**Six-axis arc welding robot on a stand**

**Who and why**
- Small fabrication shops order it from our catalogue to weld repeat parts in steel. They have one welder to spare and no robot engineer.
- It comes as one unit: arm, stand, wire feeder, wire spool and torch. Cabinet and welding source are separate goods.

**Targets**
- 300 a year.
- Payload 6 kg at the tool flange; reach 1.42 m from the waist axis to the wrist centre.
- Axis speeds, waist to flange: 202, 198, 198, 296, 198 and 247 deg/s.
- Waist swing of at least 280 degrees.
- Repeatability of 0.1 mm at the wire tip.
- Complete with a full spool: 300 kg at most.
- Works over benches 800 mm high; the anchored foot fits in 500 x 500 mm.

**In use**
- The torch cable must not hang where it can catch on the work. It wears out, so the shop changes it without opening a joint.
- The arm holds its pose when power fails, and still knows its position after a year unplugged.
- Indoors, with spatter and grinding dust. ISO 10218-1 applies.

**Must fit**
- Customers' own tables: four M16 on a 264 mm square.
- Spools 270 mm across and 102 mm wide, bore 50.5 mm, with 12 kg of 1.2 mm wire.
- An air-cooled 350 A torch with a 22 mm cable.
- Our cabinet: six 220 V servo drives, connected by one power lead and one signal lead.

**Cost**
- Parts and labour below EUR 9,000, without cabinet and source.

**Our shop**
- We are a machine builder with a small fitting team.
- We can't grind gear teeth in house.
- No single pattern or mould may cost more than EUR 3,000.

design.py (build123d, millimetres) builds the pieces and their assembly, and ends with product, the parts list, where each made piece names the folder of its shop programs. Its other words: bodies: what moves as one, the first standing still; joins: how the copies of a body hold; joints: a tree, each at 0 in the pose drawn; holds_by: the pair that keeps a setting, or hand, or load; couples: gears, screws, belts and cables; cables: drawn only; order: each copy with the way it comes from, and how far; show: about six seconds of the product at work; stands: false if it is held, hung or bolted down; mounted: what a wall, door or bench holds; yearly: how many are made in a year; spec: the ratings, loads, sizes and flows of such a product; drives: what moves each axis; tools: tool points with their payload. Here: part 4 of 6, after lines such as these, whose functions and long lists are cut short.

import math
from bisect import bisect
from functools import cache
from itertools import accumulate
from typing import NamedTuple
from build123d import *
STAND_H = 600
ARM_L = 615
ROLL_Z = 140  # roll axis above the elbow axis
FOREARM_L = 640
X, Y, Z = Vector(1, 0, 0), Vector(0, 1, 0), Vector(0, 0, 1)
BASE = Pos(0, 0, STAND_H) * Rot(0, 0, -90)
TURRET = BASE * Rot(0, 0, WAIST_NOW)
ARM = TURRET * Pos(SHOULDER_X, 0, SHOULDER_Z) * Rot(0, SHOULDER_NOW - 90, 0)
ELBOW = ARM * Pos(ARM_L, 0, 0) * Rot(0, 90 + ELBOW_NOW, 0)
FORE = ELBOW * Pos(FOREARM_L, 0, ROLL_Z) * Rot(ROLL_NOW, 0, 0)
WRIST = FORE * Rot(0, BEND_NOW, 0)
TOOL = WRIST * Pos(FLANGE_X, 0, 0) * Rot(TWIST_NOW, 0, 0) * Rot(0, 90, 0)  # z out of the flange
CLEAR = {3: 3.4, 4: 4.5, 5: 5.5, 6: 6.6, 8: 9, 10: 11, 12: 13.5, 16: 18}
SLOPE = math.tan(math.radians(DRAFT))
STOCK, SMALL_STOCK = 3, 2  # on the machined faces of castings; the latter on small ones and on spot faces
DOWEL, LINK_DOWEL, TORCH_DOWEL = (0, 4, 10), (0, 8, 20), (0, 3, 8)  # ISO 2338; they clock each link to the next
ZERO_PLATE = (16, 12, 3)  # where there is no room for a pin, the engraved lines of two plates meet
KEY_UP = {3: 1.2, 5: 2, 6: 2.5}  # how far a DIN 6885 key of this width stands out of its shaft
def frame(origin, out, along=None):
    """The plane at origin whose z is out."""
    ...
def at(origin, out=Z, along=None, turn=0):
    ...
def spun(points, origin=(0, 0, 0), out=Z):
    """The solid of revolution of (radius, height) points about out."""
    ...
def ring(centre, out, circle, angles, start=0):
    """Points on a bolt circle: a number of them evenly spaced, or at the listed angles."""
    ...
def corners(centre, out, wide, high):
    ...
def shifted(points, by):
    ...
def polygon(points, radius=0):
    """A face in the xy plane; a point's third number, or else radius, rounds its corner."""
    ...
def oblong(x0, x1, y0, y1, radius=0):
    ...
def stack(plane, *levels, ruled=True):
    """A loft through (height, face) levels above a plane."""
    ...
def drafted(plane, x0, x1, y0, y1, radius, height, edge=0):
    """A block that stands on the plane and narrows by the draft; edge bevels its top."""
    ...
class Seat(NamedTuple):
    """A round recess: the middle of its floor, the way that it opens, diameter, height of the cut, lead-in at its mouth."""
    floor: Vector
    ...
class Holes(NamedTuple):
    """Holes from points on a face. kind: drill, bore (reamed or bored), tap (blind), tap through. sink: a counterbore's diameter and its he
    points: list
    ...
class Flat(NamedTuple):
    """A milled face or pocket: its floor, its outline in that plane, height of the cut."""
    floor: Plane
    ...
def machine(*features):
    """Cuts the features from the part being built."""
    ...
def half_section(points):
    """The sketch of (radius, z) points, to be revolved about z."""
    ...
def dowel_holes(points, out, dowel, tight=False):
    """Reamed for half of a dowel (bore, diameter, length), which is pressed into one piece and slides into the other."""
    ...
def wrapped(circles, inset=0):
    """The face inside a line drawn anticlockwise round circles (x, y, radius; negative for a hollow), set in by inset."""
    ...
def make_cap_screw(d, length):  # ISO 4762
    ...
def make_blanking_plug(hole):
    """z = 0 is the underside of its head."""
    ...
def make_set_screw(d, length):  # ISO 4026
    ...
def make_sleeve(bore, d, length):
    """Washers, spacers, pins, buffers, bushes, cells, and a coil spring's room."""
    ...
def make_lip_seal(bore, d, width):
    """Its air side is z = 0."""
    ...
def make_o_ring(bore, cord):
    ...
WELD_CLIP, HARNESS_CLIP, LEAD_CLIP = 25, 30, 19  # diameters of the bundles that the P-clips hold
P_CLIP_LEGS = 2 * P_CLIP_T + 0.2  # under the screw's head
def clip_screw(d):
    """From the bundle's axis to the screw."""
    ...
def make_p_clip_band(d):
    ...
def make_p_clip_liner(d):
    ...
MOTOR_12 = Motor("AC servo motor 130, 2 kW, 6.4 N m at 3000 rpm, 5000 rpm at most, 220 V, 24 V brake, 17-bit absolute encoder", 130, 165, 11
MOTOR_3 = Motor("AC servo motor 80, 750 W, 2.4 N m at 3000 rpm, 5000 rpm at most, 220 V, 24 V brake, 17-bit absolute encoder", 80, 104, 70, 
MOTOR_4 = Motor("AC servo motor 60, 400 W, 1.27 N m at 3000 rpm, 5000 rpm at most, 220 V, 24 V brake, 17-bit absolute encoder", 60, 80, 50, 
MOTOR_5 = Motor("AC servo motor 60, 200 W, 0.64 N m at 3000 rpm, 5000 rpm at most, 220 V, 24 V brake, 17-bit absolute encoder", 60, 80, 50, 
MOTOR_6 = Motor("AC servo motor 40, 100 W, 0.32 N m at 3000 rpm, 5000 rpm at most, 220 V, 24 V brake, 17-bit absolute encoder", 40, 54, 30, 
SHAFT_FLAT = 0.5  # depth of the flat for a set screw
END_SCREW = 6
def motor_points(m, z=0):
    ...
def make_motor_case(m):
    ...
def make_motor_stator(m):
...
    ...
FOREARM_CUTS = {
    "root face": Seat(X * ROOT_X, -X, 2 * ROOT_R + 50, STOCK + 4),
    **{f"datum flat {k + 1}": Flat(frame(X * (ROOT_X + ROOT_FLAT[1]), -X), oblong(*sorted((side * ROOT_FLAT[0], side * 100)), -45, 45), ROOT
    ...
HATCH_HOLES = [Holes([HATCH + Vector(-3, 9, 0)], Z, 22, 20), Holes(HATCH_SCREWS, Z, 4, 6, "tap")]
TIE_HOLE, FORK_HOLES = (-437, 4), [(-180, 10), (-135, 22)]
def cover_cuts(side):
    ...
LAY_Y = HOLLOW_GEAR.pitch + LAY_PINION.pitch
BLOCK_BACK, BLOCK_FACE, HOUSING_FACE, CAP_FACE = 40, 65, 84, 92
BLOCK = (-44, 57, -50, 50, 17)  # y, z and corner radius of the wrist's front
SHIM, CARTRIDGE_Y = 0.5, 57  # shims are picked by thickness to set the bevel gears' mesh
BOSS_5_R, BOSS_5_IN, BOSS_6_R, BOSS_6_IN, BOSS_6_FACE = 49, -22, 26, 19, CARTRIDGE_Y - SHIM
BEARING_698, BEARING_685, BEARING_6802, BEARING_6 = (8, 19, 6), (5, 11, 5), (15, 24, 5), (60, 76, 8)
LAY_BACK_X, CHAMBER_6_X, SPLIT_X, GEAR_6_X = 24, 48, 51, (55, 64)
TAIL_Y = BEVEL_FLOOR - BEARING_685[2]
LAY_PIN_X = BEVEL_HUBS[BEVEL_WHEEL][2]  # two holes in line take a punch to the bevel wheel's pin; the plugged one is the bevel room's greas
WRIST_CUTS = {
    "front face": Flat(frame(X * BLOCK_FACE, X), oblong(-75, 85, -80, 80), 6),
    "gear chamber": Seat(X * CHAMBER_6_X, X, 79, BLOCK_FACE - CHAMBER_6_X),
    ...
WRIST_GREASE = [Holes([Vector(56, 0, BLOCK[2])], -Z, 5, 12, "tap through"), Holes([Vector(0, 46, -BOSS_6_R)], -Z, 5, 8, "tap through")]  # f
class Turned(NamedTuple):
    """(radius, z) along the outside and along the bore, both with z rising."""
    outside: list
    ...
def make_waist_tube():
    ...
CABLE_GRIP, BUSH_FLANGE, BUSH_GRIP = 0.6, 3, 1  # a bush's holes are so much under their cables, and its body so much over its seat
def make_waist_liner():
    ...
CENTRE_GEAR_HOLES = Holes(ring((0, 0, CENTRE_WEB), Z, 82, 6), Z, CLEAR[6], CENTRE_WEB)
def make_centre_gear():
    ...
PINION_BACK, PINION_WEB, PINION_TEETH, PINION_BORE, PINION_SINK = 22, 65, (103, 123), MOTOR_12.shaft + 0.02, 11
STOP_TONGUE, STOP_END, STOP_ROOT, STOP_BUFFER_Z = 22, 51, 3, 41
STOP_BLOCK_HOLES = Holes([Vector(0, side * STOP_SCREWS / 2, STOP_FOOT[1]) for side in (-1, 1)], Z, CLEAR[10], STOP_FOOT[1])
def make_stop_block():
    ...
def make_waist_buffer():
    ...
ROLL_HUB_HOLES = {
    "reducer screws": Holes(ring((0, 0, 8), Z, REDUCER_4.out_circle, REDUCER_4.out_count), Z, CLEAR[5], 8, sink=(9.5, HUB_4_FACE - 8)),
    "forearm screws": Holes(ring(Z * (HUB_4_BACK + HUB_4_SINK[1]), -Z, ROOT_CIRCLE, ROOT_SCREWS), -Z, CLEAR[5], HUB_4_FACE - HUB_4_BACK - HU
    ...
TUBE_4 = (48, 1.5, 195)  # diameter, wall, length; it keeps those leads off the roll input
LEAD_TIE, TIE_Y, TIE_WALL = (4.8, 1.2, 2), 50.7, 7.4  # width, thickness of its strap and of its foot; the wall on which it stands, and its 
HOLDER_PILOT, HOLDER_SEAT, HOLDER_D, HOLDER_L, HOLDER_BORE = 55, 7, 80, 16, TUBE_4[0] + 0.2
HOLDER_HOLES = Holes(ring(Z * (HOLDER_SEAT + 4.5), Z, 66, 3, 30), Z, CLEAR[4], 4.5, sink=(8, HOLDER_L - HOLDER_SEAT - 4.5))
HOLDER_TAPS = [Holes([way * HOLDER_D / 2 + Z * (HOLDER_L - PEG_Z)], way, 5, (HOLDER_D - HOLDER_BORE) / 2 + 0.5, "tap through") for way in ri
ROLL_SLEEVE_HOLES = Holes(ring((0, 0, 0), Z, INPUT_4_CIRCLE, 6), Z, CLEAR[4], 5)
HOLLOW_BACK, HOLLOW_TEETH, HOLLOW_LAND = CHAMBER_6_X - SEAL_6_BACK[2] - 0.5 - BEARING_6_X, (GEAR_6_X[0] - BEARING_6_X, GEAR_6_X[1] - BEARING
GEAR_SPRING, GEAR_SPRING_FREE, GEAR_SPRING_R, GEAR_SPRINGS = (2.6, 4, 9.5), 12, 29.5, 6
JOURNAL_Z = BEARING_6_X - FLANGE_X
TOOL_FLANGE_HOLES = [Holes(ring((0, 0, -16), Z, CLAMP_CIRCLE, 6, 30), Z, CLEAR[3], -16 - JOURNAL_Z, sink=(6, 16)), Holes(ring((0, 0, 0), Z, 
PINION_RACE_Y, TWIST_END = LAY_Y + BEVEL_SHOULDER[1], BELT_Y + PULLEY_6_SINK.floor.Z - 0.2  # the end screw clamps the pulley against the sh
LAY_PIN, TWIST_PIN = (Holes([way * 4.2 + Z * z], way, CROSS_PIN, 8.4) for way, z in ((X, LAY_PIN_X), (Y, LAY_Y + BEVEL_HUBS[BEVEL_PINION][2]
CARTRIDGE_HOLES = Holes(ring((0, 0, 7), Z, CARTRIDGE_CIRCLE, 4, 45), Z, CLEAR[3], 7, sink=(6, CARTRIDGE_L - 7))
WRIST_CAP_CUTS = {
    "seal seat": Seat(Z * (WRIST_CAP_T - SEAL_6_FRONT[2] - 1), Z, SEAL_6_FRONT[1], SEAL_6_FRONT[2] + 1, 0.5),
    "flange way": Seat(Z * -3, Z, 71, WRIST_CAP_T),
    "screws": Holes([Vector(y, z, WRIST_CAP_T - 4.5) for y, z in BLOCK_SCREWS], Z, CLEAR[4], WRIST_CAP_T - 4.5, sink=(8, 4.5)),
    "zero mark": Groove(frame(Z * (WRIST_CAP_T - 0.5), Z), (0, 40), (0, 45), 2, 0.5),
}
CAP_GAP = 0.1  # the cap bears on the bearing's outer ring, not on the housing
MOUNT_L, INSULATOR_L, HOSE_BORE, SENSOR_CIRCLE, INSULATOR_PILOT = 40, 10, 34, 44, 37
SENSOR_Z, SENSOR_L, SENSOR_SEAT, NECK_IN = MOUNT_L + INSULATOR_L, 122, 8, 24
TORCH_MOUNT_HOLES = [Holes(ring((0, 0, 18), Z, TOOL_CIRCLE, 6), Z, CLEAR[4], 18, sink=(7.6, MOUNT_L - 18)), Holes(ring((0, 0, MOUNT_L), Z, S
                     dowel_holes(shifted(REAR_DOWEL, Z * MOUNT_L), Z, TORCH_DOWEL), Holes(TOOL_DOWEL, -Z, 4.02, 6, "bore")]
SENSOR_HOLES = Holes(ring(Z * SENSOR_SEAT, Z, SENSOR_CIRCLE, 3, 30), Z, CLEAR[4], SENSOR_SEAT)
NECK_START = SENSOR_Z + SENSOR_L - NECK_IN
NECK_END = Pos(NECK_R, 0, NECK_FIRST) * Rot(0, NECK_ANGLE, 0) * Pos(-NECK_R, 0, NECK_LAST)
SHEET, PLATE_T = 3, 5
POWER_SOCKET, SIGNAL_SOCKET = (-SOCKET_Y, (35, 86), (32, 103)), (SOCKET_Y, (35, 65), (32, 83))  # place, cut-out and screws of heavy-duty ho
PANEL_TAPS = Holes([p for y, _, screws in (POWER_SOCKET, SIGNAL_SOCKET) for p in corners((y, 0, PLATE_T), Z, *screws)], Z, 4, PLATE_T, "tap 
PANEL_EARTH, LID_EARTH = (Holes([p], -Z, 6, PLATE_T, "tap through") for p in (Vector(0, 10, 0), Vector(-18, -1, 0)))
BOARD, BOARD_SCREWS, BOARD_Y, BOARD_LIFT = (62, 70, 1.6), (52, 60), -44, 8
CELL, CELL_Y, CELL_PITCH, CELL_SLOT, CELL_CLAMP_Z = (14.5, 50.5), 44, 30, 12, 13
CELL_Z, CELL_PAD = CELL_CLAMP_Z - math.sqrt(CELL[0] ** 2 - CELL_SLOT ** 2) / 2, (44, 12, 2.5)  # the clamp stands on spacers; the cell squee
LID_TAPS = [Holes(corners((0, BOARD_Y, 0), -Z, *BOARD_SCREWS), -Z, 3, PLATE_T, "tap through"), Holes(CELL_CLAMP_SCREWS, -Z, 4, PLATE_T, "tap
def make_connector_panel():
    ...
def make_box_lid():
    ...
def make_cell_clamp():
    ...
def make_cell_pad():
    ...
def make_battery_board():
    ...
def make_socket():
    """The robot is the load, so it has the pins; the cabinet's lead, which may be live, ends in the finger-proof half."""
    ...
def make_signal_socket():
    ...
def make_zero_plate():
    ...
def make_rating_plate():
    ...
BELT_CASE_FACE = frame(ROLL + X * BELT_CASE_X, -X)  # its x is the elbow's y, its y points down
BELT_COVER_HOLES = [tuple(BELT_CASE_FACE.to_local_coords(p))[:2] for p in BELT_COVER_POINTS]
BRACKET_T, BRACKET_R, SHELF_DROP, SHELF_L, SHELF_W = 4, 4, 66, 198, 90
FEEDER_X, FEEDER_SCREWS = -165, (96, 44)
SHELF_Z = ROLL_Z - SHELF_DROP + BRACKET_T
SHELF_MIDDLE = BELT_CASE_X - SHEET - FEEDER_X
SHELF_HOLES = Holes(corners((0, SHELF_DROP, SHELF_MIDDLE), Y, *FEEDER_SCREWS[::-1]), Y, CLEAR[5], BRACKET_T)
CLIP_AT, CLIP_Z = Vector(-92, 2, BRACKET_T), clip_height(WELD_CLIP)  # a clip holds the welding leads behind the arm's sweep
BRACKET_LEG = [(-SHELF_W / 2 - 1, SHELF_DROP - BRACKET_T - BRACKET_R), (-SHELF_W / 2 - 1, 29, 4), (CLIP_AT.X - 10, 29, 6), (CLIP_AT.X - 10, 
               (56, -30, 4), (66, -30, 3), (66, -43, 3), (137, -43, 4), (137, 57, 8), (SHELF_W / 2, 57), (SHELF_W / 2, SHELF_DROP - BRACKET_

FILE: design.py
BRACKET_TAPS = [Holes([Vector(p.X, p.Y, BRACKET_T) for p in HOLDER_HOLES.points], Z, 4, BRACKET_T, "tap through"), Holes([CLIP_AT + Y * clip_screw(WELD_CLIP)], Z, 5, BRACKET_T, "tap through")]
BRACKET_WINDOW = 60, 120, -18, 42, 10  # it lightens the wing that holds the belt cover down
SHELF_WINDOW = 40, 70  # between the feeder's screws


def make_belt_cover():
    with BuildPart() as cover:
        with BuildSketch():
            add(wrapped([(0, 0, 69), (133, -12, 15), (133, 39, 15)]))
            Circle(HOLDER_PILOT / 2 + 0.2, mode=Mode.SUBTRACT)
            with Locations(*BELT_COVER_HOLES):
                Circle(CLEAR[5] / 2, mode=Mode.SUBTRACT)
        extrude(amount=SHEET)
    return cover.part


def make_feeder_bracket():
    """Its upright leg lies on z = 0; the shelf is folded up from the leg's lower edge."""
    start, width = SHELF_DROP - BRACKET_T - BRACKET_R, SHELF_W + 1
    with BuildPart() as bracket:
        with BuildSketch():
            add(polygon(BRACKET_LEG))
            add(oblong(*BRACKET_WINDOW), mode=Mode.SUBTRACT)
            Circle(HOLDER_PILOT / 2 + 0.1, mode=Mode.SUBTRACT)
            with Locations(*BELT_COVER_HOLES):
                Circle(CLEAR[5] / 2, mode=Mode.SUBTRACT)
        extrude(amount=BRACKET_T)
        with BuildSketch(Plane.YZ.offset(-SHELF_W / 2 - 1)):
            with Locations((start, BRACKET_T + BRACKET_R)):
                Circle(BRACKET_T + BRACKET_R)
                Circle(BRACKET_R, mode=Mode.SUBTRACT)
                Rectangle(20, 20, align=(Align.MIN, Align.MAX), mode=Mode.INTERSECT)
            with Locations((start + BRACKET_R, BRACKET_T + BRACKET_R)):
                Rectangle(BRACKET_T, SHELF_L - BRACKET_T - BRACKET_R, align=(Align.MIN, Align.MIN))
        extrude(amount=width)
        with BuildSketch(Plane.XZ.offset(-SHELF_DROP)):
            with Locations((0, SHELF_MIDDLE)):
                RectangleRounded(*SHELF_WINDOW, 8)
        extrude(amount=BRACKET_T, mode=Mode.SUBTRACT)
        machine(SHELF_HOLES, *BRACKET_TAPS)
    return bracket.part


def make_motor_clamp():
    """It spreads the load of the roll motor's screws over their slots."""
    with BuildPart() as clamp:
        with BuildSketch():
            RectangleRounded(MOTOR_4.side, MOTOR_4.side, 6)
            Circle(PULLEY_4A.hub / 2 + 2, mode=Mode.SUBTRACT)
            with PolarLocations(MOTOR_4.circle / 2, 4, 45):
                Circle(CLEAR[MOTOR_4.screw] / 2, mode=Mode.SUBTRACT)
        extrude(amount=SHEET)
    return clamp.part


def plate_taps(m):
    return Holes([p.rotate(Axis.Z, 90) for p in motor_points(m)], -Z, m.screw, PLATE_T, "tap through")


def motor_plate(m):
    with BuildPart() as plate:
        with BuildSketch():
            add(plate_fields(m))
            Circle(m.pilot / 2 + 0.2, mode=Mode.SUBTRACT)
            with Locations(*[(x + (TENSION - SLACK) / 2, y) for x, y in PLATE_SCREWS[m]]):
                SlotCenterToCenter(TENSION + SLACK, 4.6, mode=Mode.SUBTRACT)
        extrude(amount=PLATE_T)
        machine(plate_taps(m))
    return plate.part


def make_bend_motor_plate():
    return motor_plate(MOTOR_5)


def make_twist_motor_plate():
    return motor_plate(MOTOR_6)


# ---------------------------------------------------------------- stand
STAND_TOP, STAND_FOOT, COLUMN, ANCHORS = (316, 18), (440, 15), (200, 6, 14), 370  # the top is faced from 20 mm plate after welding
COLUMN_L = STAND_H - STAND_TOP[1] - STAND_FOOT[1]
STAND_TAPS = Holes(corners((0, 0, STAND_TOP[1]), Z, FOOT_BOLTS, FOOT_BOLTS), Z, 16, STAND_TOP[1], "tap through")
STAND_PINS = dowel_holes([(BASE * Pos(p)).position + Z * (STAND_TOP[1] - STAND_H) for p in STAND_DOWELS], Z, LINK_DOWEL, True)


def make_stand_top():
    with BuildPart() as plate:
        with BuildSketch():
            RectangleRounded(STAND_TOP[0], STAND_TOP[0], 10)
        extrude(amount=STAND_TOP[1])
        machine(STAND_TAPS, STAND_PINS)
    return plate.part


def make_stand_foot():
    with BuildPart() as plate:
        with BuildSketch():
            RectangleRounded(STAND_FOOT[0], STAND_FOOT[0], 20)
            Circle(40, mode=Mode.SUBTRACT)
            with GridLocations(ANCHORS, ANCHORS, 2, 2):
                Circle(11, mode=Mode.SUBTRACT)
        extrude(amount=STAND_FOOT[1])
    return plate.part


def square_tube(side, wall, radius, length):
    with BuildPart() as tube:
        with BuildSketch():
            RectangleRounded(side, side, radius)
            RectangleRounded(side - 2 * wall, side - 2 * wall, radius - wall, mode=Mode.SUBTRACT)
        extrude(amount=length)
    return tube.part


def make_stand_column():
    return square_tube(*COLUMN, COLUMN_L)


# ---------------------------------------------------------------- spool holder; z runs along the spool's axis from the back plate
SPOOL_AT = Vector(POST.X, 194, 388)
POST_TUBE, POST_FOOT, POST_L, SPOOL_PLATE_T, SPOOL_PLATE_D = (25, 2.5, 4), (76, 34, 8), 150, 6, 120
PLATE_BACK = SPOOL_PLATE_T + 0.1  # behind the guard, with its coat of powder

SPOOL_ARM = [(POST.Y + POST_TUBE[0] / 2, 275), (SPOOL_AT.Y - PLATE_BACK, 346), (SPOOL_AT.Y - PLATE_BACK, 428), (POST.Y + POST_TUBE[0] / 2, 366)]
SPINDLE_CIRCLE, GUARD_R, GUARD_L, GUARD_T, GUARD_WALL, GUARD_EDGE = 36, 157, 122, 2.35, 2.2, 24
SPOOL_D, SPOOL_W, SPOOL_BORE, SPOOL_Z = 270, 102, 50.5, 11  # a D270 spool, with the smallest bore of ISO 544
BARREL_D, BARREL_END, BRAKE_Z, BRAKE_FLOOR, BRAKE_SPRING = 50, 80, 84, 4, (23, 27, 16)  # the spring's bore, outside and fitted length
SPINDLE_L, NOSE_D, NOSE_FLAT = BRAKE_Z + BRAKE_FLOOR + BRAKE_SPRING[2], 20, 8.5
SPINDLE = Turned([(39.5, GUARD_T), (40, GUARD_T + 0.5), (40, SPOOL_Z - SHEET), (BARREL_D / 2, SPOOL_Z - SHEET), (BARREL_D / 2, BARREL_END - 2), (BARREL_D / 2 - 2, BARREL_END),
                  (NOSE_D / 2, BARREL_END), (NOSE_D / 2, SPINDLE_L - 0.5), (NOSE_D / 2 - 0.5, SPINDLE_L)])
SPINDLE_TAPS = [Holes(ring((0, 0, GUARD_T), -Z, SPINDLE_CIRCLE, 4, 45), -Z, 6, 14, "tap"), Holes([Z * SPINDLE_L], Z, 10, 20, "tap")]
SPINDLE_FLAT = Flat(frame(Z * BARREL_END, Z), oblong(NOSE_FLAT, NOSE_FLAT + 12, -14, 14), SPINDLE_L - BARREL_END)  # keeps the brake disc from turning
BRAKE_FACE = SPOOL_Z + SPOOL_W  # the brake disc is a cup in the spool's bore, and presses on the outer face of its hub
BRAKE_DISC = Turned([(BARREL_D / 2 - 1, BRAKE_Z), (BARREL_D / 2, BRAKE_Z + 1), (BARREL_D / 2, BRAKE_FACE), (34, BRAKE_FACE), (34, BRAKE_FACE + SHEET)],
                    [(8, BRAKE_Z), (8, BRAKE_Z + BRAKE_FLOOR), (20, BRAKE_Z + BRAKE_FLOOR), (20, BRAKE_FACE + SHEET)])
BRAKE_HOLE = Flat(frame(Z * (BRAKE_Z + BRAKE_FLOOR + 1), -Z), (Circle(NOSE_D / 2 + 0.3) & oblong(-NOSE_D, NOSE_FLAT + 0.3, -NOSE_D, NOSE_D)).face(), BRAKE_FLOOR + 1)
GUARD_LEAN, GUARD_CORNER = 3, (-112, 36)  # the guard has a corner behind the spool, where the wire leaves the coil on a tangent
GUARD_SLOPE = math.tan(math.radians(GUARD_LEAN))
OUTLET_X, OUTLET_Z = -102, 72
SPARE_X, SPARE_Z = -15, 56  # a second outlet, which a plug closes
OUTLET, SPARE_OUTLET = (frame((x, (GUARD_L - z) * GUARD_SLOPE - GUARD_R, z), (0, -1, -GUARD_SLOPE)) for x, z in ((OUTLET_X, OUTLET_Z), (SPARE_X, SPARE_Z)))
INLET_THREAD, INLET_NUT, INLET_FLANGE, INLET_L, CONDUIT_Z = (10, 1), (10, 16, 5), GUARD_WALL + 0.1, 28, 14
INLET_WASHER = (10, 17, 1)  # rubber, so that the nut doesn't craze the guard


def make_post_foot():
    with BuildPart() as foot:
        with BuildSketch():
            RectangleRounded(*POST_FOOT[:2], 5)
            Circle(4, mode=Mode.SUBTRACT)
            with GridLocations(POST_SCREWS, 0, 2, 1):
                Circle(CLEAR[8] / 2, mode=Mode.SUBTRACT)
        extrude(amount=POST_FOOT[2])
    return foot.part


def make_spool_post():
    return square_tube(*POST_TUBE, POST_L)


def make_spool_arm():
    with BuildPart() as arm:
        extrude(polygon(SPOOL_ARM), amount=SPOOL_PLATE_T)
    return arm.part


def make_spool_plate():
    with BuildPart() as plate:
        with BuildSketch():
            Circle(SPOOL_PLATE_D / 2)
            with PolarLocations(SPINDLE_CIRCLE / 2, 4, 45):
                Circle(CLEAR[6] / 2, mode=Mode.SUBTRACT)
        extrude(amount=SPOOL_PLATE_T)
    return plate.part


def make_spindle():
    with BuildPart() as spindle:
        revolve(SPINDLE.sketch(), Axis.Z)
        machine(*SPINDLE_TAPS, SPINDLE_FLAT)
    return spindle.part


def make_friction_washer():
    return make_sleeve(BARREL_D + 0.4, 80, SHEET)


def make_brake_disc():
    with BuildPart() as disc:
        revolve(BRAKE_DISC.sketch(), Axis.Z)
        machine(BRAKE_HOLE)
    return disc.part


def make_brake_spring():
    return make_sleeve(*BRAKE_SPRING)


def guard_cup(floor=0, wall=0, past=0):
    """The guard's outside, or with floor and wall its inside; the wall thins as the sheet is drawn."""
    x, corner = GUARD_CORNER
    with BuildPart() as cup:
        add(stack(Plane.XY, *[(z, wrapped([(0, 0, GUARD_R), (x, corner - GUARD_R, corner)], (GUARD_L - z) * GUARD_SLOPE + wall)) for z in (floor, GUARD_L + past)]))
        fillet(cup.faces().sort_by(Axis.Z)[0].edges(), GUARD_EDGE - wall)
    return cup.part


GUARD_HOLES = [Holes(ring((0, 0, 0), -Z, SPINDLE_CIRCLE, 4, 45), -Z, CLEAR[6], GUARD_T), Holes([p.origin + p.z_dir for p in (OUTLET, SPARE_OUTLET)], OUTLET.z_dir, INLET_THREAD[0] + 0.2, 5)]


def make_spool_guard():
    with BuildPart() as guard:
        add(guard_cup())
        add(guard_cup(GUARD_T, GUARD_WALL, 1), mode=Mode.SUBTRACT)
        machine(*GUARD_HOLES)
    return guard.part


def make_spool():
    with BuildPart() as spool:
        revolve(half_section([(SPOOL_BORE / 2, 0), (SPOOL_D / 2, 0), (SPOOL_D / 2, 5), (85, 5), (85, SPOOL_W - 5), (SPOOL_D / 2, SPOOL_W - 5), (SPOOL_D / 2, SPOOL_W), (80, SPOOL_W), (80, 40), (35, 40),
                              (35, SPOOL_W), (SPOOL_BORE / 2, SPOOL_W)]), Axis.Z)
        with BuildSketch(Plane.XY.offset(SPOOL_W)):  # fields between the ribs of the flange
            with PolarLocations(107, 12):
                RectangleRounded(38, 38, 6)
        extrude(amount=-2.5, mode=Mode.SUBTRACT)
    return spool.part


def make_wire_coil():
    return make_sleeve(170, 236, SPOOL_W - 10)


def make_wire_inlet():
    """z = 0 is the guard's outside; the barbs in its socket bite into the conduit's jacket."""
    r, low = INLET_THREAD[0] / 2, -INLET_FLANGE
    barbs = [p for z in range(INLET_L - 2, CONDUIT_Z + 2, -3) for p in ((4, z), (3.6, z - 2), (4, z - 2))]
    with BuildPart() as inlet:
        revolve(half_section([(11, low - 10), (12, low - 9), (12, low), (r, low), (r, 8), (r - 0.1, 8.5), (r - 0.1, INLET_L), (4, INLET_L), *barbs, (4, CONDUIT_Z), (1.5, CONDUIT_Z), (1.5, 0), (3, low - 5), (6, low - 8.5)]), Axis.Z)
    return inlet.part


def make_conduit_grommet():
    """A boot over the inlet's socket, which grips the conduit and keeps it from kinking."""
    r = INLET_THREAD[0] / 2 - 0.3
    with BuildPart() as grommet:
        revolve(half_section([(r, 8.5), (8.5, 8.5), (8, 16), (6, 85), (4, 85), (4, INLET_L), (r, INLET_L)]), Axis.Z)
    return grommet.part


# ---------------------------------------------------------------- wire feeder and junction box; z = 0 is the shelf's top, x runs forward
WIRE_Z = ROLL_Z - SHELF_Z
FEEDER_HOLES = Holes(corners((0, 0, 0), -Z, *FEEDER_SCREWS), -Z, 5, 12)
FEEDER_FRONT, FEEDER_BACK, FEEDER_TOP, FEEDER_RISE = 70, -105, 113, 1 / 12
FEEDER_MOTOR = Vector(52, -48, 100)
FEEDER_PORTS = [Vector(40, -39.5, 12), Vector(40, -42, 27), Vector(40, -29.5, 26)]  # welding lead, control lead and gas, on a block under the motor
JUNCTION = (80, 70, 44)
# The torch cable ends in a pin that is no thicker than itself: with the pin's screw and the collision mount's out, it is drawn out forward through guide tube and wrist, ends and all
TORCH_CABLE_D, POWER_PIN, PIN_FERRULE, PIN_GROOVE = 22, (16, 26), 14, (14, 7)  # the pin's diameter and length; its groove's diameter, and how far in
FEEDER_LOCK = Holes([Vector(FEEDER_FRONT - PIN_GROOVE[1], 0, WIRE_Z + 15)], Z, 5, 8)


def make_feeder():
    with BuildPart() as feeder:
        with BuildSketch():  # the insulating foot
            RectangleRounded(130, 60, 5)
        extrude(amount=16)
        with BuildSketch(Plane.XZ.offset(-14)):
            add(polygon([(-88, 16), (56, 16), (56, FEEDER_TOP + 56 * FEEDER_RISE), (-88, FEEDER_TOP - 88 * FEEDER_RISE)], 8))
        extrude(amount=36)
        for x0, x1, d in ((40, FEEDER_FRONT, 30), (FEEDER_BACK, -80, 16)):  # torch connector and wire inlet
            add(Seat(Vector(x0, 0, WIRE_Z), X, d, x1 - x0).cutters())
        with BuildSketch(Plane.XZ.offset(-14)):  # feed and pressure rolls
            with GridLocations(52, 36, 2, 2):
                with Locations((-14, WIRE_Z)):
                    Circle(17)
        extrude(amount=-13)
        with BuildSketch(Plane.XZ.offset(-14)):  # pressure arms
            with Locations((-14, 104)):
                SlotOverall(118, 12, rotation=4)
        extrude(amount=-18)
        with Locations((FEEDER_PORTS[0].X, -20, 3)):
            Box(25, 29, 31, align=(Align.MAX, Align.MAX, Align.MIN))
        add(spun([(0, 0), (52, 0), (60, 4), (62, 8), (62, 22), (58, 26), (30, 26), (30, 28), (0, 28)], FEEDER_MOTOR, Y))  # the flat motor and its lugs
        with Locations(*ring(FEEDER_MOTOR + Y * 15, Y, 124, [150, 215, 280])):
            Cylinder(6, 12, rotation=(90, 0, 0))
        for x in (-44, 42):  # knobs that set the pressure
            add(spun([(0, -3), (5, -3), (5, 10), (12, 12), (12, 46), (9, 50), (0, 50)], (x, 2, FEEDER_TOP + x * FEEDER_RISE), (-FEEDER_RISE, 0, 1)))
        for x in (-40, 12):  # knobs that hold the feed rolls
            add(spun([(0, 0), (9, 0), (9, 6), (15, 8), (15, 20), (12, 23), (0, 23)], (x, 27, WIRE_Z - 18), Y))
        machine(FEEDER_HOLES, FEEDER_LOCK, Seat(Vector(FEEDER_FRONT - POWER_PIN[1] - 1, 0, WIRE_Z), X, POWER_PIN[0] + 0.05, POWER_PIN[1] + 1, 0.5))
    return feeder.part


def make_power_pin():
    """z = 0 is the shoulder of its ferrule."""
    (d, length), (neck, middle), ferrule = POWER_PIN, PIN_GROOVE, TORCH_CABLE_D / 2
    groove = [(d / 2, -middle - 3), (neck / 2, -middle - 2.6), (neck / 2, 2.6 - middle), (d / 2, 3 - middle)]
    with BuildPart() as pin:
        revolve(half_section([(3, -length), (d / 2 - 1, -length), (d / 2, 2 - length), *groove, (d / 2, 0), (ferrule - 0.5, 0), (ferrule, 0.5), (ferrule, PIN_FERRULE), (3, PIN_FERRULE)]), Axis.Z)
    return pin.part


def make_junction_box():
    """z = 0 is its flange's back."""
    with BuildPart() as box:
        with BuildSketch():
            RectangleRounded(JUNCTION_SCREWS[0] + 14, 60, 5)
            with GridLocations(*JUNCTION_SCREWS, 2, 2):
                Circle(CLEAR[5] / 2, mode=Mode.SUBTRACT)
        extrude(amount=3)
        with BuildSketch():
            RectangleRounded(*JUNCTION[:2], 6)
        extrude(amount=JUNCTION[2])
    return box.part


# ---------------------------------------------------------------- cable guide, harness clamps and the hump
CONDUIT_D, HOSE_D, LEAD_D, GAS_D = 30, 12, 14, 10
GUIDE_W, GUIDE_H, GUIDE_KNEE, GUIDE_OUT, GUIDE_TIP, GUIDE_WALL = 88, 72, 42, 88, -4, 5
GUIDE_MOUTH, GUIDE_WAY = Vector(12, 15.6, 64.6), Vector(0, 46, 39).normalized()
HOSE_MOUTH = Vector(-18, -17, GUIDE_OUT)
GUIDE_FACE = Flat(frame((0, 0, 0), -Z), oblong(-70, 70, -45, 45), SMALL_STOCK + 1)
GUIDE_HOLES = [Holes([GUIDE_MOUTH + GUIDE_WAY * 2], GUIDE_WAY, CONDUIT_D + 4, 11), Holes([HOSE_MOUTH], Z, HOSE_D + 4, GUIDE_WALL + 1)]
GUIDE_SCREW_HOLES = Holes(corners((0, 0, GUIDE_WALL), Z, *GUIDE_SCREWS), Z, CLEAR[5], GUIDE_WALL, sink=(10, SMALL_STOCK + 1))  # the screws' heads bear on spot faces
CLAMP_SEATS, CLAMP_BOLTS = [(0, CONDUIT_D), (26, HOSE_D), (44, LEAD_D), (61, GAS_D)], (-22, 73)  # how far up, and the cable
CLAMP_R, CLAMP_W, CLAMP_HALF, CLAMP_ENDS = 39, 25, 19, (CLAMP_BOLTS[0] - 7, CLAMP_BOLTS[1] + 7)
CLAMP_OUT, CLAMP_SPACER = PLATE_T + CLAMP_HALF, (5.3, 8, 2 * CLAMP_HALF)
CLAMP_TAPS = Holes([Vector(0, y, PLATE_T) for y in CLAMP_BOLTS], Z, 5, PLATE_T, "tap through")
HUMP, HUMP_H = (-45, 30, -44, 27), (25, 12)
HUMP_CUTS = {"seat": Flat(frame((0, 0, 0), -Z), oblong(-55, 40, -55, 55), SMALL_STOCK + 1), "pocket": Flat(frame(Z * 10, -Z), oblong(-14, 9, -22, 21, 6), 10),
             "screws": Holes(shifted(HATCH_SCREWS, Z * 7 - HATCH), Z, CLEAR[4], 7, sink=(8, 17))}


def guide_hood(wall):
    """The hood's outside, or with wall its inside."""
    level = lambda z, top: (z, oblong(-GUIDE_W / 2 + (i := wall + SLOPE * (z + SMALL_STOCK)), GUIDE_W / 2 - i, -GUIDE_H / 2 + i, top - i, 9 - wall))
    hood = stack(Plane.XY, level(-SMALL_STOCK - wall, GUIDE_H / 2), level(GUIDE_KNEE - 0.4 * wall, GUIDE_H / 2), level(GUIDE_OUT - wall, GUIDE_TIP + 2 + 0.55 * wall))
    return hood.fillet(7 - wall, hood.faces().sort_by(Axis.Z)[-1].edges())


def guide_outer():
    return guide_hood(0).fuse(drafted(Plane.XY.offset(-SMALL_STOCK), -GUIDE_SCREWS[0] / 2 - 9, GUIDE_SCREWS[0] / 2 + 9, -GUIDE_H / 2 - 1, GUIDE_H / 2 + 1, 8, GUIDE_WALL + 2 * SMALL_STOCK))


def make_cable_guide():
    with BuildPart() as guide:
        add(guide_outer())
        add(guide_hood(GUIDE_WALL), mode=Mode.SUBTRACT)
        machine(GUIDE_FACE, *GUIDE_HOLES, GUIDE_SCREW_HOLES)
    return guide.part


def make_grommet(bore):
    """It snaps into a wall of the guide; z = 0 is that wall's outside."""
    r, lip = bore / 2 + 2, bore / 2 + 4
    with BuildPart() as grommet:
        revolve(half_section([(bore / 2, -GUIDE_WALL - 2.5), (r + 0.5, -GUIDE_WALL - 2.5), (r + 1.5, -GUIDE_WALL - 0.3), (r, -GUIDE_WALL - 0.3), (r, 0), (lip, 0), (lip, 2), (r, 4), (bore / 2, 4)]), Axis.Z)
    return grommet.part


def make_clamp_plate():
    """It closes a window of the upper arm."""
    with BuildPart() as plate:
        with BuildSketch():
            Circle(CLAMP_R)
            add(oblong(-CLAMP_W / 2 - 2, CLAMP_W / 2 + 2, *CLAMP_ENDS, 5))
            with GridLocations(CLAMP_SCREWS, 0, 2, 1):
                Circle(CLEAR[5] / 2, mode=Mode.SUBTRACT)
        extrude(amount=PLATE_T)
        machine(CLAMP_TAPS)
    return plate.part


def make_harness_clamp():
    """One of two rubber halves; the seats flare at both ends."""
    half = CLAMP_W / 2
    with BuildPart() as clamp:
        add(drafted(Plane.XY, -half, half, *CLAMP_ENDS, 4, CLAMP_HALF))
        for up, d in CLAMP_SEATS:
            r = (d - CABLE_GRIP) / 2
            add(spun([(0, -half), (r + 1.5, -half), (r, 4 - half), (r, half - 4), (r + 1.5, half), (0, half)], (0, up, CLAMP_HALF), X), mode=Mode.SUBTRACT)
        machine(Holes([Vector(0, y, CLAMP_HALF) for y in CLAMP_BOLTS], Z, CLAMP_SPACER[1], CLAMP_HALF))
    return clamp.part


def make_clamp_cap():
    with BuildPart() as cap:
        with BuildSketch():
            add(oblong(-CLAMP_W / 2, CLAMP_W / 2, *CLAMP_ENDS, 4))
            with Locations(*[(0, y) for y in CLAMP_BOLTS]):
                Circle(CLEAR[5] / 2, mode=Mode.SUBTRACT)
        extrude(amount=SHEET)
    return cap.part


@cache
def hump_casting():
    x0, x1, _, _ = HUMP
    with BuildPart() as hump:
        add(drafted(Plane.XY.offset(-SMALL_STOCK), *HUMP, 9, 32))
        with BuildSketch(Plane.XZ):
            Polygon((x0, HUMP_H[0]), (x1, HUMP_H[1]), (x1, 31), (x0, 31), align=None)
        extrude(amount=60, both=True, mode=Mode.SUBTRACT)
        fillet(hump.faces().sort_by(Axis.Z)[-1].edges(), 4)
    return hump.part


def make_hump():
    """The raised cover on the forearm's root."""
    with BuildPart() as hump:
        add(hump_casting())
        machine(*HUMP_CUTS.values())
    return hump.part


# ---------------------------------------------------------------- where the units sit
def belt_place(link, motor, out, reach, toward):
    """On the small pulley, reach along the motor's shaft, with x toward the large pulley."""
    along = Vector(toward) - motor
    return link * at(motor + out * reach, out, along - out * along.dot(out))


def pulley_places(place, belt):
    return place * Rot(0, 0, belt.phase(False)), place * Pos(belt.span, 0, 0) * Rot(0, 0, belt.phase(True))


FLIP = Rot(180, 0, 0)
PANEL = BASE * at((BOX_X, 0, PANEL_Z), -X)
SOCKETS = [PANEL * Pos(y, 0, PLATE_T) for y, *_ in (POWER_SOCKET, SIGNAL_SOCKET)]
LID = BASE * Pos(LID_X, 0, BOX_H)
BOARD_AT = LID * at((0, BOARD_Y, -BOARD_LIFT), -Z)
CELLS = [LID * at((-CELL[1] / 2, CELL_Y + y, -CELL_Z), X) for y in (-CELL_PITCH / 2, CELL_PITCH / 2)]
CASE_1, CARRIER_1, GEAR_1 = TURRET * at(Z * CASE_1_Z, -Z), BASE * at(Z * CASE_1_Z, -Z), TURRET * Pos(0, 0, CASE_1_Z - HUB_1_Z)
CASE_2, OUTPUT_2 = TURRET * at(SHOULDER + Y * CASE_2_Y, -Y), ARM * at(Y * CASE_2_Y, -Y)
CASE_3, OUTPUT_3 = ELBOW * at(Y * CASE_3_Y, -Y), ARM * at((ARM_L, CASE_3_Y, 0), -Y)
CASE_4, OUTPUT_4 = ELBOW * at(ROLL + X * CASE_4_X, X), FORE * at(X * (CASE_4_X - FOREARM_L), X)
CASE_5, OUTPUT_5 = FORE * at(Y * CASE_5_Y, Y), WRIST * at(Y * CASE_5_Y, Y)
HUB_4, RACE_4, STOP_AT = OUTPUT_4 * Pos(0, 0, REDUCER_4.out_z), ELBOW * at(ROLL + X * BELT_FLOOR_X, X), TURRET * at((STOP_R, 0, STOP_FLOOR), -Z)
SERVO_1, SERVO_2 = TURRET * at(MOTOR_1, -Z), TURRET * at(SHOULDER + Y * MOTOR_2_Y, -Y, -Z)
SERVO_3, SERVO_4 = ELBOW * at(Y * MOTOR_3_Y, -Y), ELBOW * along_belt(0).location * Rot(0, 0, -90)
PLATE_5, PLATE_6 = FORE * at(MOTOR_5_AT, -Y), FORE * at(MOTOR_6_AT, Y)
SERVO_5, SERVO_6 = PLATE_5 * Rot(0, 0, -90), PLATE_6 * Rot(0, 0, 90)
REACH_4, REACH_56 = MOTOR_4_AT.X - BELT_4_X, BELT_Y - MOTOR_WALL
LOOP_4, LOOP_5, LOOP_6 = belt_place(ELBOW, MOTOR_4_AT, -X, REACH_4, ROLL), belt_place(FORE, MOTOR_5_AT, -Y, REACH_56, (0, 0, 0)), belt_place(FORE, MOTOR_6_AT, Y, REACH_56, (0, 0, 0))
(_, LARGE_4), (SMALL_5, LARGE_5), (SMALL_6, LARGE_6) = pulley_places(LOOP_4, BELT_4), pulley_places(LOOP_5, BELT_5), pulley_places(LOOP_6, BELT_6)
SMALL_4_TURN = BELT_4_TILT - 90  # its set screw looks down the hole for the key
SMALL_4 = LOOP_4 * Rot(0, 0, SMALL_4_TURN)
ROTOR_1, ROTOR_4, ROTOR_5, ROTOR_6 = SERVO_1 * Rot(0, 0, 180 / WAIST_PINION.teeth), SMALL_4 * Pos(0, 0, -REACH_4), SMALL_5 * Pos(0, 0, -REACH_56), SMALL_6 * Pos(0, 0, -REACH_56)
INPUT_4, INPUT_5 = LARGE_4 * Pos(0, 0, BELT_4_X - CASE_4_X) * FLIP, LARGE_5 * Pos(0, 0, -BELT_Y - CASE_5_Y) * FLIP
SLEEVE_4, RACE_1 = INPUT_4 * Pos(0, 0, INPUT_4_Z), TURRET * Pos(MOTOR_1.X, 0, BEARING_1_Z)
CARTRIDGE_AT, HOUSING_AT, CAP_AT = WRIST * at(Y * CARTRIDGE_Y, Y), WRIST * at(X * BLOCK_FACE, X), WRIST * at(X * (HOUSING_FACE + CAP_GAP), X)
LAY_AT, BEVEL_IN, BEVEL_OUT = WRIST * at(Y * LAY_Y, X, turn=180), WRIST * at(Y * LAY_Y, Y, turn=180 / BEVEL_PINION), WRIST * at(Y * LAY_Y, X)
TWIST_AT = LARGE_6 * Pos(0, 0, -BELT_Y)
PIN_TURN = (BEVEL_IN.inverse() * TWIST_AT).orientation.Z + 90
CROSS_PINS = [place * at(Z * holes.points[0].Z - holes.out * 7, holes.out) for place, holes in ((LAY_AT, LAY_PIN), (TWIST_AT, TWIST_PIN))]
LAY_RACES, PINION_RACE, TAIL_RACE = [LAY_AT * Pos(0, 0, x) for x in (LAY_BACK_X, BLOCK_FACE)], WRIST * at(Y * PINION_RACE_Y, Y), WRIST * at(Y * TAIL_Y, Y)
JOURNAL, SENSOR_AT, NECK_AT = TOOL * Pos(0, 0, JOURNAL_Z), TOOL * Pos(0, 0, SENSOR_Z), TOOL * Pos(0, 0, NECK_START)
HOLLOW_AT, INSULATOR_AT = JOURNAL * Rot(0, 0, -90), TOOL * Pos(0, 0, MOUNT_L)
GEAR_SPRINGS_AT = [HOLLOW_AT * Rot(0, 0, 360 * k / GEAR_SPRINGS) * at((GEAR_SPRING_R, -GEAR_SPRING_FREE / 2, HOLLOW_TEETH[0]), Y) for k in range(GEAR_SPRINGS)]
NOZZLE_AT = NECK_AT * NECK_END
BELT_CASE, FEEDER = ELBOW * BELT_CASE_FACE.location, ELBOW * Pos(FEEDER_X, 0, SHELF_Z)
JUNCTION_AT, GUIDE_AT, REEL = ELBOW * at(JUNCTION_SEAT, -Y), TURRET * at(GUIDE, -Y), TURRET * at(SPOOL_AT, Y)
GROMMET_AT, BRACKET_AT = REEL * OUTLET.location, BELT_CASE * Pos(0, 0, SHEET)
CLIP, HARNESS_CLIP_AT, LEAD_CLIP_AT = BRACKET_AT * Pos(CLIP_AT) * Rot(0, 0, 90), BASE * HARNESS_SEAT.location, ELBOW * LEAD_SEAT.location
TUBES_AT, TUBE_BEARING_AT, TIE_AT = ELBOW * at(ROLL + X * (BELT_CASE_X - HOLDER_L), X), FORE * at(X * SLOT_END, -X), FORE * at((TIE_HOLE[0], TIE_Y, TIE_HOLE[1]), -Y)
LEAD_CLAMPS, POWER_PIN_AT = [TUBES_AT * FLIP, TUBES_AT * Pos(0, 0, TUBE_4[2])], FEEDER * at((FEEDER_FRONT, 0, WIRE_Z), X)
CAPS = [ARM * at((h.x, h.cap_y, 0), -Y) for h in (HUB_2, HUB_3)]
CLAMPS = [ARM * at(p, -Y) for p in ARM_WINDOWS]
CLAMP_HALVES = [place * Pos(0, 0, z) * Rot(0, turn, 0) for z, turn in ((PLATE_T, 0), (CLAMP_OUT + CLAMP_HALF, 180)) for place in CLAMPS]
BUFFERS, BUFFER = [TURRET * at(BUFFER_2, -Y), ELBOW * at(BUFFER_3, -Y)], (STOP_PIN - 0.5, 24, 30)
O_RING_Z, O_RING_CORD = 2.55, 1.5
WASHER_16, WASHER_12, WASHER_10, WIDE_WASHER, EARTH_LUG = (17, 30, 3), (13, 24, 2.5), (10.5, 20, 2), (10.5, 30, 2.5), (6.4, 12, 1)
WASHER_6, WASHER_4, END_WASHER, SERRATED_WASHER, LAY_SHIM = (6.4, 12, 1.6), (4.3, 9, 0.8), (4.3, 12, 1), (6.4, 11, 0.7), (13, BEARING_698[1] - 0.05, SHIM)
SPACER, CELL_SPACER, SPRING_PIN, SPLIT_GEAR_PIN = (3.2, 6, BOARD_LIFT), (4.3, 8, CELL_CLAMP_Z), (1.8, CROSS_PIN, 14), (1.8, CROSS_PIN, 8)
EARTH_STACK = SERRATED_WASHER[2] + EARTH_LUG[2] + WASHER_6[2]
FORK_PLUGS = [FORE * at((x, side * (SLOT_W + FORE_WALL + 1.1 + SLOPE * z), z), Y * side) for side in (1, -1) for x, z in FORK_HOLES]  # from the belt channels
KEY_WAY_PLUG = ELBOW * at(KEY_WAY_4.points[0] + Z * 2.6, -Z)
ZERO_PLATES = [TURRET * Pos(SHOULDER + Vector(0, -30, PAD_2)), ARM * at((PAD_2, ZERO_2_Y + ZERO_PLATE[1] / 2, 0), X, Z),
               FORE * at((CHEEK_R, NOSE_PAD[1] - ZERO_PLATE[1] / 2 - 0.5, 0), X, Z), WRIST * Pos(0, BLOCK[0] + ZERO_PLATE[1] / 2 + 0.5, CHEEK_R)]
RATING = TURRET * Pos(RATING_AT) * Rot(0, RATING_LEAN, 0) * at(Vector(-SLOPE, 1, 0) * (RATING_PLATE[1] / 2 + 3), Vector(1, SLOPE, 0).normalized(), Z)


def heads(place, holes, lift=0):
    """Where screws bear: lift above each hole's mouth."""
    return [place * at(p + holes.out * lift, holes.out) for p in holes.points]


def case_heads(place, r):
    return [place * Pos(p) for p in case_points(r, r.flange)]


def motor_heads(place, m):
    return [place * at(p, -Z) for p in motor_points(m, -m.flange)]


def output_pin(place, r):
    return heads(place, output_dowel(r), -r.dowel[2] / 2)


EARTHS = [BASE * Pos(p) for p in EARTH_POINTS] + heads(PANEL, PANEL_EARTH) + heads(LID, LID_EARTH)
LINK_DOWELS = [BASE * at(p + Z * LINK_DOWEL[2] / 2, -Z) for p in STAND_DOWELS] + output_pin(CARRIER_1, REDUCER_1) + output_pin(OUTPUT_2, REDUCER_2) + output_pin(OUTPUT_3, REDUCER_3)
DOWELS = (heads(WRIST, WRIST_CUTS["dowels"], -DOWEL[2] / 2) + heads(TOOL, TOOL_FLANGE_HOLES[2], -DOWEL[2] / 2) + output_pin(OUTPUT_4, REDUCER_4) + output_pin(OUTPUT_5, REDUCER_5)
          + heads(HUB_4, ROLL_HUB_HOLES["forearm dowel"], -DOWEL[2] / 2))
PLATE_WASHERS = heads(FORE, FOREARM_CUTS["bend motor plate screws"], PLATE_T) + heads(FORE, FOREARM_CUTS["twist motor plate screws"], PLATE_T)
GREASE_PLUGS = [*heads(TURRET, TURRET_CUTS["shoulder grease"]), *heads(ELBOW, ELBOW_CUTS["elbow grease"]), *[TURRET * at(p, -Y) for p in GREASE_1], *[p for holes in HUB_DRAINS for p in heads(ARM, holes)]]
# All screws are class 12.9 and, but for the earth screws, go in with thread locker; the faces round the grease rooms get flange sealant
SCREWS = {  # what they hold: body, thread, length, places
    "base": ("base", 16, 45, heads(BASE, BASE_CUTS["foot bolts"], WASHER_16[2])),
    "carrier": ("base", 10, 35, heads(BASE, BASE_CUTS["carrier screws"])),
    "waist tube": ("base", 5, 16, heads(BASE, BASE_CUTS["tube screws"], 6)),
    "harness clip": ("base", 5, 10, heads(BASE, BASE_CUTS["clip screw"], P_CLIP_LEGS)),
    "earth": ("base", 6, 14, [p * Pos(0, 0, EARTH_STACK) for p in EARTHS[:3]]),
    "panel earth": ("base", 6, 8, heads(PANEL, PANEL_EARTH, EARTH_STACK)),
    "lid earth": ("base", 6, 8, heads(LID, LID_EARTH, EARTH_STACK)),
    "panel": ("base", 5, 12, heads(BASE, BASE_CUTS["panel screws"], PLATE_T)),
    "sockets": ("base", 4, 10, heads(PANEL, PANEL_TAPS, 5)),
    "lid": ("base", 5, 12, heads(BASE, BASE_CUTS["lid screws"], PLATE_T)),
    "board": ("base", 3, 14, heads(LID, LID_TAPS[0], BOARD_LIFT + BOARD[2])),

    "cells": ("base", 4, 20, heads(LID, LID_TAPS[1], CELL_CLAMP_Z + SHEET)),
    "waist reducer": ("turret", 10, 35, case_heads(CASE_1, REDUCER_1)),
    "centre gear": ("centre gear", 6, 16, heads(GEAR_1, CENTRE_GEAR_HOLES)),
    "stop block": ("turret", 10, 35, heads(STOP_AT, STOP_BLOCK_HOLES)),
    "waist pinion": ("waist rotor", END_SCREW, 25, [ROTOR_1 * Pos(0, 0, PINION_WEB)]),
    "waist motor": ("turret", 8, 25, motor_heads(SERVO_1, MOTOR_12)),
    "shoulder reducer": ("turret", 8, 40, case_heads(CASE_2, REDUCER_2)),
    "shoulder motor": ("turret", 8, 25, motor_heads(SERVO_2, MOTOR_12)),
    "shoulder input gear": ("shoulder rotor", END_SCREW, 45, [SERVO_2 * Pos(0, 0, MOTOR_12.shaft_l + GEAR_NOSE[MOTOR_12])]),
    "guide": ("turret", 5, 14, heads(TURRET, TURRET_CUTS["guide screws"], GUIDE_WALL)),
    "post": ("turret", 8, 20, heads(TURRET, TURRET_CUTS["post screws"], POST_FOOT[2])),
    "spindle": ("turret", 6, 20, heads(REEL, SPINDLE_TAPS[0], GUARD_T + PLATE_BACK)),
    "spool brake": ("turret", 10, 20, heads(REEL, SPINDLE_TAPS[1], WIDE_WASHER[2])),
    "shoulder hub": ("upper arm", 12, 45, heads(ARM, ARM_CUTS["shoulder screws"], WASHER_12[2])),
    "elbow hub": ("upper arm", 10, 40, heads(ARM, ARM_CUTS["elbow screws"], WASHER_10[2])),
    "caps": ("upper arm", 4, 10, heads(ARM, ARM_CUTS["shoulder cap screws"], CAP_T) + heads(ARM, ARM_CUTS["elbow cap screws"], CAP_T)),
    "clamps": ("upper arm", 5, 14, heads(ARM, ARM_CUTS["shoulder clamp screws"], PLATE_T) + heads(ARM, ARM_CUTS["elbow clamp screws"], PLATE_T)),
    "clamp caps": ("upper arm", 5, 45, [p for place in CLAMPS for p in heads(place, CLAMP_TAPS, CLAMP_SPACER[2] + SHEET)]),
    "elbow reducer": ("elbow", 6, 30, case_heads(CASE_3, REDUCER_3)),
    "elbow motor": ("elbow", 6, 16, motor_heads(SERVO_3, MOTOR_3)),
    "elbow input gear": ("elbow rotor", END_SCREW, 40, [SERVO_3 * Pos(0, 0, MOTOR_3.shaft_l + GEAR_NOSE[MOTOR_3])]),
    "roll reducer": ("elbow", 5, 20, case_heads(CASE_4, REDUCER_4)),
    "roll motor": ("elbow", 5, 16, [SERVO_4 * Pos(p) for p in motor_points(MOTOR_4, SHEET - BELT_FLOOR_X)]),
    "belt cover": ("elbow", 5, 16, heads(ELBOW, ELBOW_CUTS["belt cover screws"], SHEET + BRACKET_T)),
    "tube holder": ("elbow", 4, 8, heads(BELT_CASE, HOLDER_HOLES)),
    "lead clip": ("elbow", 5, 10, heads(ELBOW, ELBOW_CUTS["clip screw"], P_CLIP_LEGS)),
    "clip": ("elbow", 5, 8, heads(BRACKET_AT, BRACKET_TAPS[1], P_CLIP_LEGS)),
    "feeder": ("elbow", 5, 14, heads(FEEDER, FEEDER_HOLES, BRACKET_T)),
    "junction box": ("elbow", 5, 14, heads(ELBOW, ELBOW_CUTS["junction box screws"], 3)),
    "roll sleeve": ("roll input", 4, 10, heads(INPUT_4, INPUT_4_HOLES, ROLL_SLEEVE_HOLES.depth)),
    "roll pulley": ("roll input", 3, 20, heads(LARGE_4, PULLEY_4_HOLES)),
    "roll hub": ("forearm", 5, 14, heads(HUB_4, ROLL_HUB_HOLES["reducer screws"])),
    "forearm": ("forearm", 5, 14, heads(FORE, FOREARM_CUTS["root screws"], ROLL_HUB_HOLES["forearm screws"].depth)),
    "bend reducer": ("forearm", 3, 12, heads(FORE, FOREARM_CUTS["bend reducer screws"], REDUCER_5.flange)),
    "bend motor": ("forearm", 5, 12, motor_heads(SERVO_5, MOTOR_5)),
    "bend motor plate": ("forearm", 4, 12, heads(FORE, FOREARM_CUTS["bend motor plate screws"], PLATE_T + WASHER_4[2])),
    "twist motor": ("forearm", 4, 10, motor_heads(SERVO_6, MOTOR_6)),
    "twist motor plate": ("forearm", 4, 12, heads(FORE, FOREARM_CUTS["twist motor plate screws"], PLATE_T + WASHER_4[2])),
    "right cover": ("forearm", 4, 16, heads(FORE, cover_cuts(-1)["screws"])),
    "left cover": ("forearm", 4, 16, heads(FORE, cover_cuts(1)["screws"])),
    "hump": ("forearm", 4, 12, heads(FORE, HATCH_HOLES[1], 7)),
    "wrist": ("wrist", 3, 20, heads(WRIST, WRIST_CUTS["reducer screws"])),
    "cartridge": ("wrist", 3, 14, heads(CARTRIDGE_AT, CARTRIDGE_HOLES)),
    "wrist cap": ("wrist", 4, 35, heads(CAP_AT, WRIST_CAP_CUTS["screws"])),
    "hollow gear": ("flange", 3, 16, heads(TOOL, TOOL_FLANGE_HOLES[0])),
    "torch mount": ("flange", 4, 25, heads(TOOL, TORCH_MOUNT_HOLES[0])),
    "collision mount": ("flange", 4, 25, heads(SENSOR_AT, SENSOR_HOLES)),
}


def pulley_screw(body, place, p):
    """It bears on the shaft's key, or else on its flat."""
    return body, p.screw, p.screw_l, [place * at((p.bore / 2 + KEY_UP.get(p.key, -SHAFT_FLAT) + p.screw_l, 0, p.screw_z), X)]


SET_SCREWS = {
    "roll motor pulley": pulley_screw("roll rotor", SMALL_4, PULLEY_4A),
    "bend motor pulley": pulley_screw("bend rotor", SMALL_5, PULLEY_5A),
    "bend pulley": pulley_screw("bend input", LARGE_5, PULLEY_5B),
    "twist motor pulley": pulley_screw("twist rotor", SMALL_6, PULLEY_6A),
    "wrist grease": ("wrist", 5, 6, [p for holes in WRIST_GREASE for p in heads(WRIST, holes)]),
    "punch hole": ("wrist", 5, 6, [WRIST * at((LAY_PIN_X, BOSS_6_IN, 0), -Y)]),
    "hood eyes": ("turret", 10, 10, heads(TURRET, TURRET_CUTS["hood eyes"])),
    "clamping holes": ("turret", 8, 8, heads(TURRET, TURRET_CLAMPING, -2.5)),
    **{f"roll tube {k + 1}": ("elbow", 5, 16, heads(BELT_CASE, tap, 16 - (HOLDER_D - TUBE_4[0]) / 2 - TUBE_4[1])) for k, tap in enumerate(HOLDER_TAPS)},
    "power pin": ("elbow", 5, 8, heads(FEEDER, FEEDER_LOCK)),
}


def screws(d, length):
    return [p * make_cap_screw(d, length) for _, *size, places in SCREWS.values() if size == [d, length] for p in places]


def set_screws(d, length):
    return [p * make_set_screw(d, length) for _, *size, places in SET_SCREWS.values() if size == [d, length] for p in places]


def pilot_ring(m):
    return Pos(0, 0, O_RING_Z) * make_o_ring(m.pilot - 2.4, O_RING_CORD)


if __name__ == "__main__":
    assembly = Compound(children=[
        Pos(0, 0, 0) * make_stand_foot(),  # Stand foot-1
        Pos(0, 0, STAND_FOOT[1]) * make_stand_column(),  # Stand column-1
        Pos(0, 0, STAND_H - STAND_TOP[1]) * make_stand_top(),  # Stand top-1
        BASE * make_base(),  # Base-1
        *[p * make_sleeve(*LINK_DOWEL) for p in LINK_DOWELS],  # Link dowel
        *[p * make_sleeve(*WASHER_16) for p in heads(BASE, BASE_CUTS["foot bolts"])],  # Washer M16
        BASE * Pos(0, 0, DECK_LOW) * make_waist_tube(),  # Waist tube-1
        BASE * Pos(0, 0, DECK_LOW) * make_waist_liner(),  # Waist liner-1
        HARNESS_CLIP_AT * make_p_clip_band(HARNESS_CLIP),  # Harness clip band-1
        HARNESS_CLIP_AT * make_p_clip_liner(HARNESS_CLIP),  # Harness clip liner-1
        *[p * make_blanking_plug(BASE_CLAMPING.d) for p in heads(BASE, BASE_CLAMPING)],  # Deck plug
        *[p * make_sleeve(*SERRATED_WASHER) for p in EARTHS],  # Serrated washer
        *[p * Pos(0, 0, SERRATED_WASHER[2]) * make_sleeve(*EARTH_LUG) for p in EARTHS],  # Earth lug
        *[p * Pos(0, 0, EARTH_STACK - WASHER_6[2]) * make_sleeve(*WASHER_6) for p in EARTHS],  # Washer M6
        PANEL * make_connector_panel(),  # Connector panel-1
        SOCKETS[0] * make_socket(),  # Socket-1
        SOCKETS[1] * make_signal_socket(),  # Signal socket-1
        LID * make_box_lid(),  # Box lid-1
        *[p * make_sleeve(*SPACER) for p in heads(LID, LID_TAPS[0])],  # Spacer
        BOARD_AT * make_battery_board(),  # Battery board-1
        *[LID * at((0, CELL_Y + y, 0), -Z) * make_cell_pad() for y in (-CELL_PITCH / 2, CELL_PITCH / 2)],  # Cell pad
        *[p * make_sleeve(*CELL_SPACER) for p in heads(LID, LID_TAPS[1])],  # Cell spacer
        *[p * make_sleeve(0, *CELL) for p in CELLS],  # Backup cell
        LID * at((0, CELL_Y, -CELL_CLAMP_Z), -Z) * make_cell_clamp(),  # Cell clamp-1
        CARRIER_1 * make_reducer_output(REDUCER_1),  # Waist reducer carrier-1
        CASE_1 * make_reducer_case(REDUCER_1),  # Waist reducer case-1
        CASE_1 * make_waist_reducer_hub(),  # Waist reducer input-1
        GEAR_1 * make_centre_gear(),  # Centre gear-1
        TURRET * make_turret(),  # Turret-1
        TURRET * at(Z * (CHAMBER_Z + SEAL_1[2]), -Z) * make_lip_seal(*SEAL_1),  # Waist seal-1
        STOP_AT * make_stop_block(),  # Stop block-1
        *[STOP_AT * at((0, side * STOP_TONGUE / 2, STOP_BUFFER_Z), Y * side) * make_waist_buffer() for side in (1, -1)],  # Waist buffer
        *[p * make_zero_plate() for p in ZERO_PLATES],  # Zero plate
        RATING * make_rating_plate(),  # Rating plate-1
        *[p * make_motor_case(MOTOR_12) for p in (SERVO_1, SERVO_2)],  # Main motor housing
        *[p * make_motor_stator(MOTOR_12) for p in (SERVO_1, SERVO_2)],  # Main motor stator
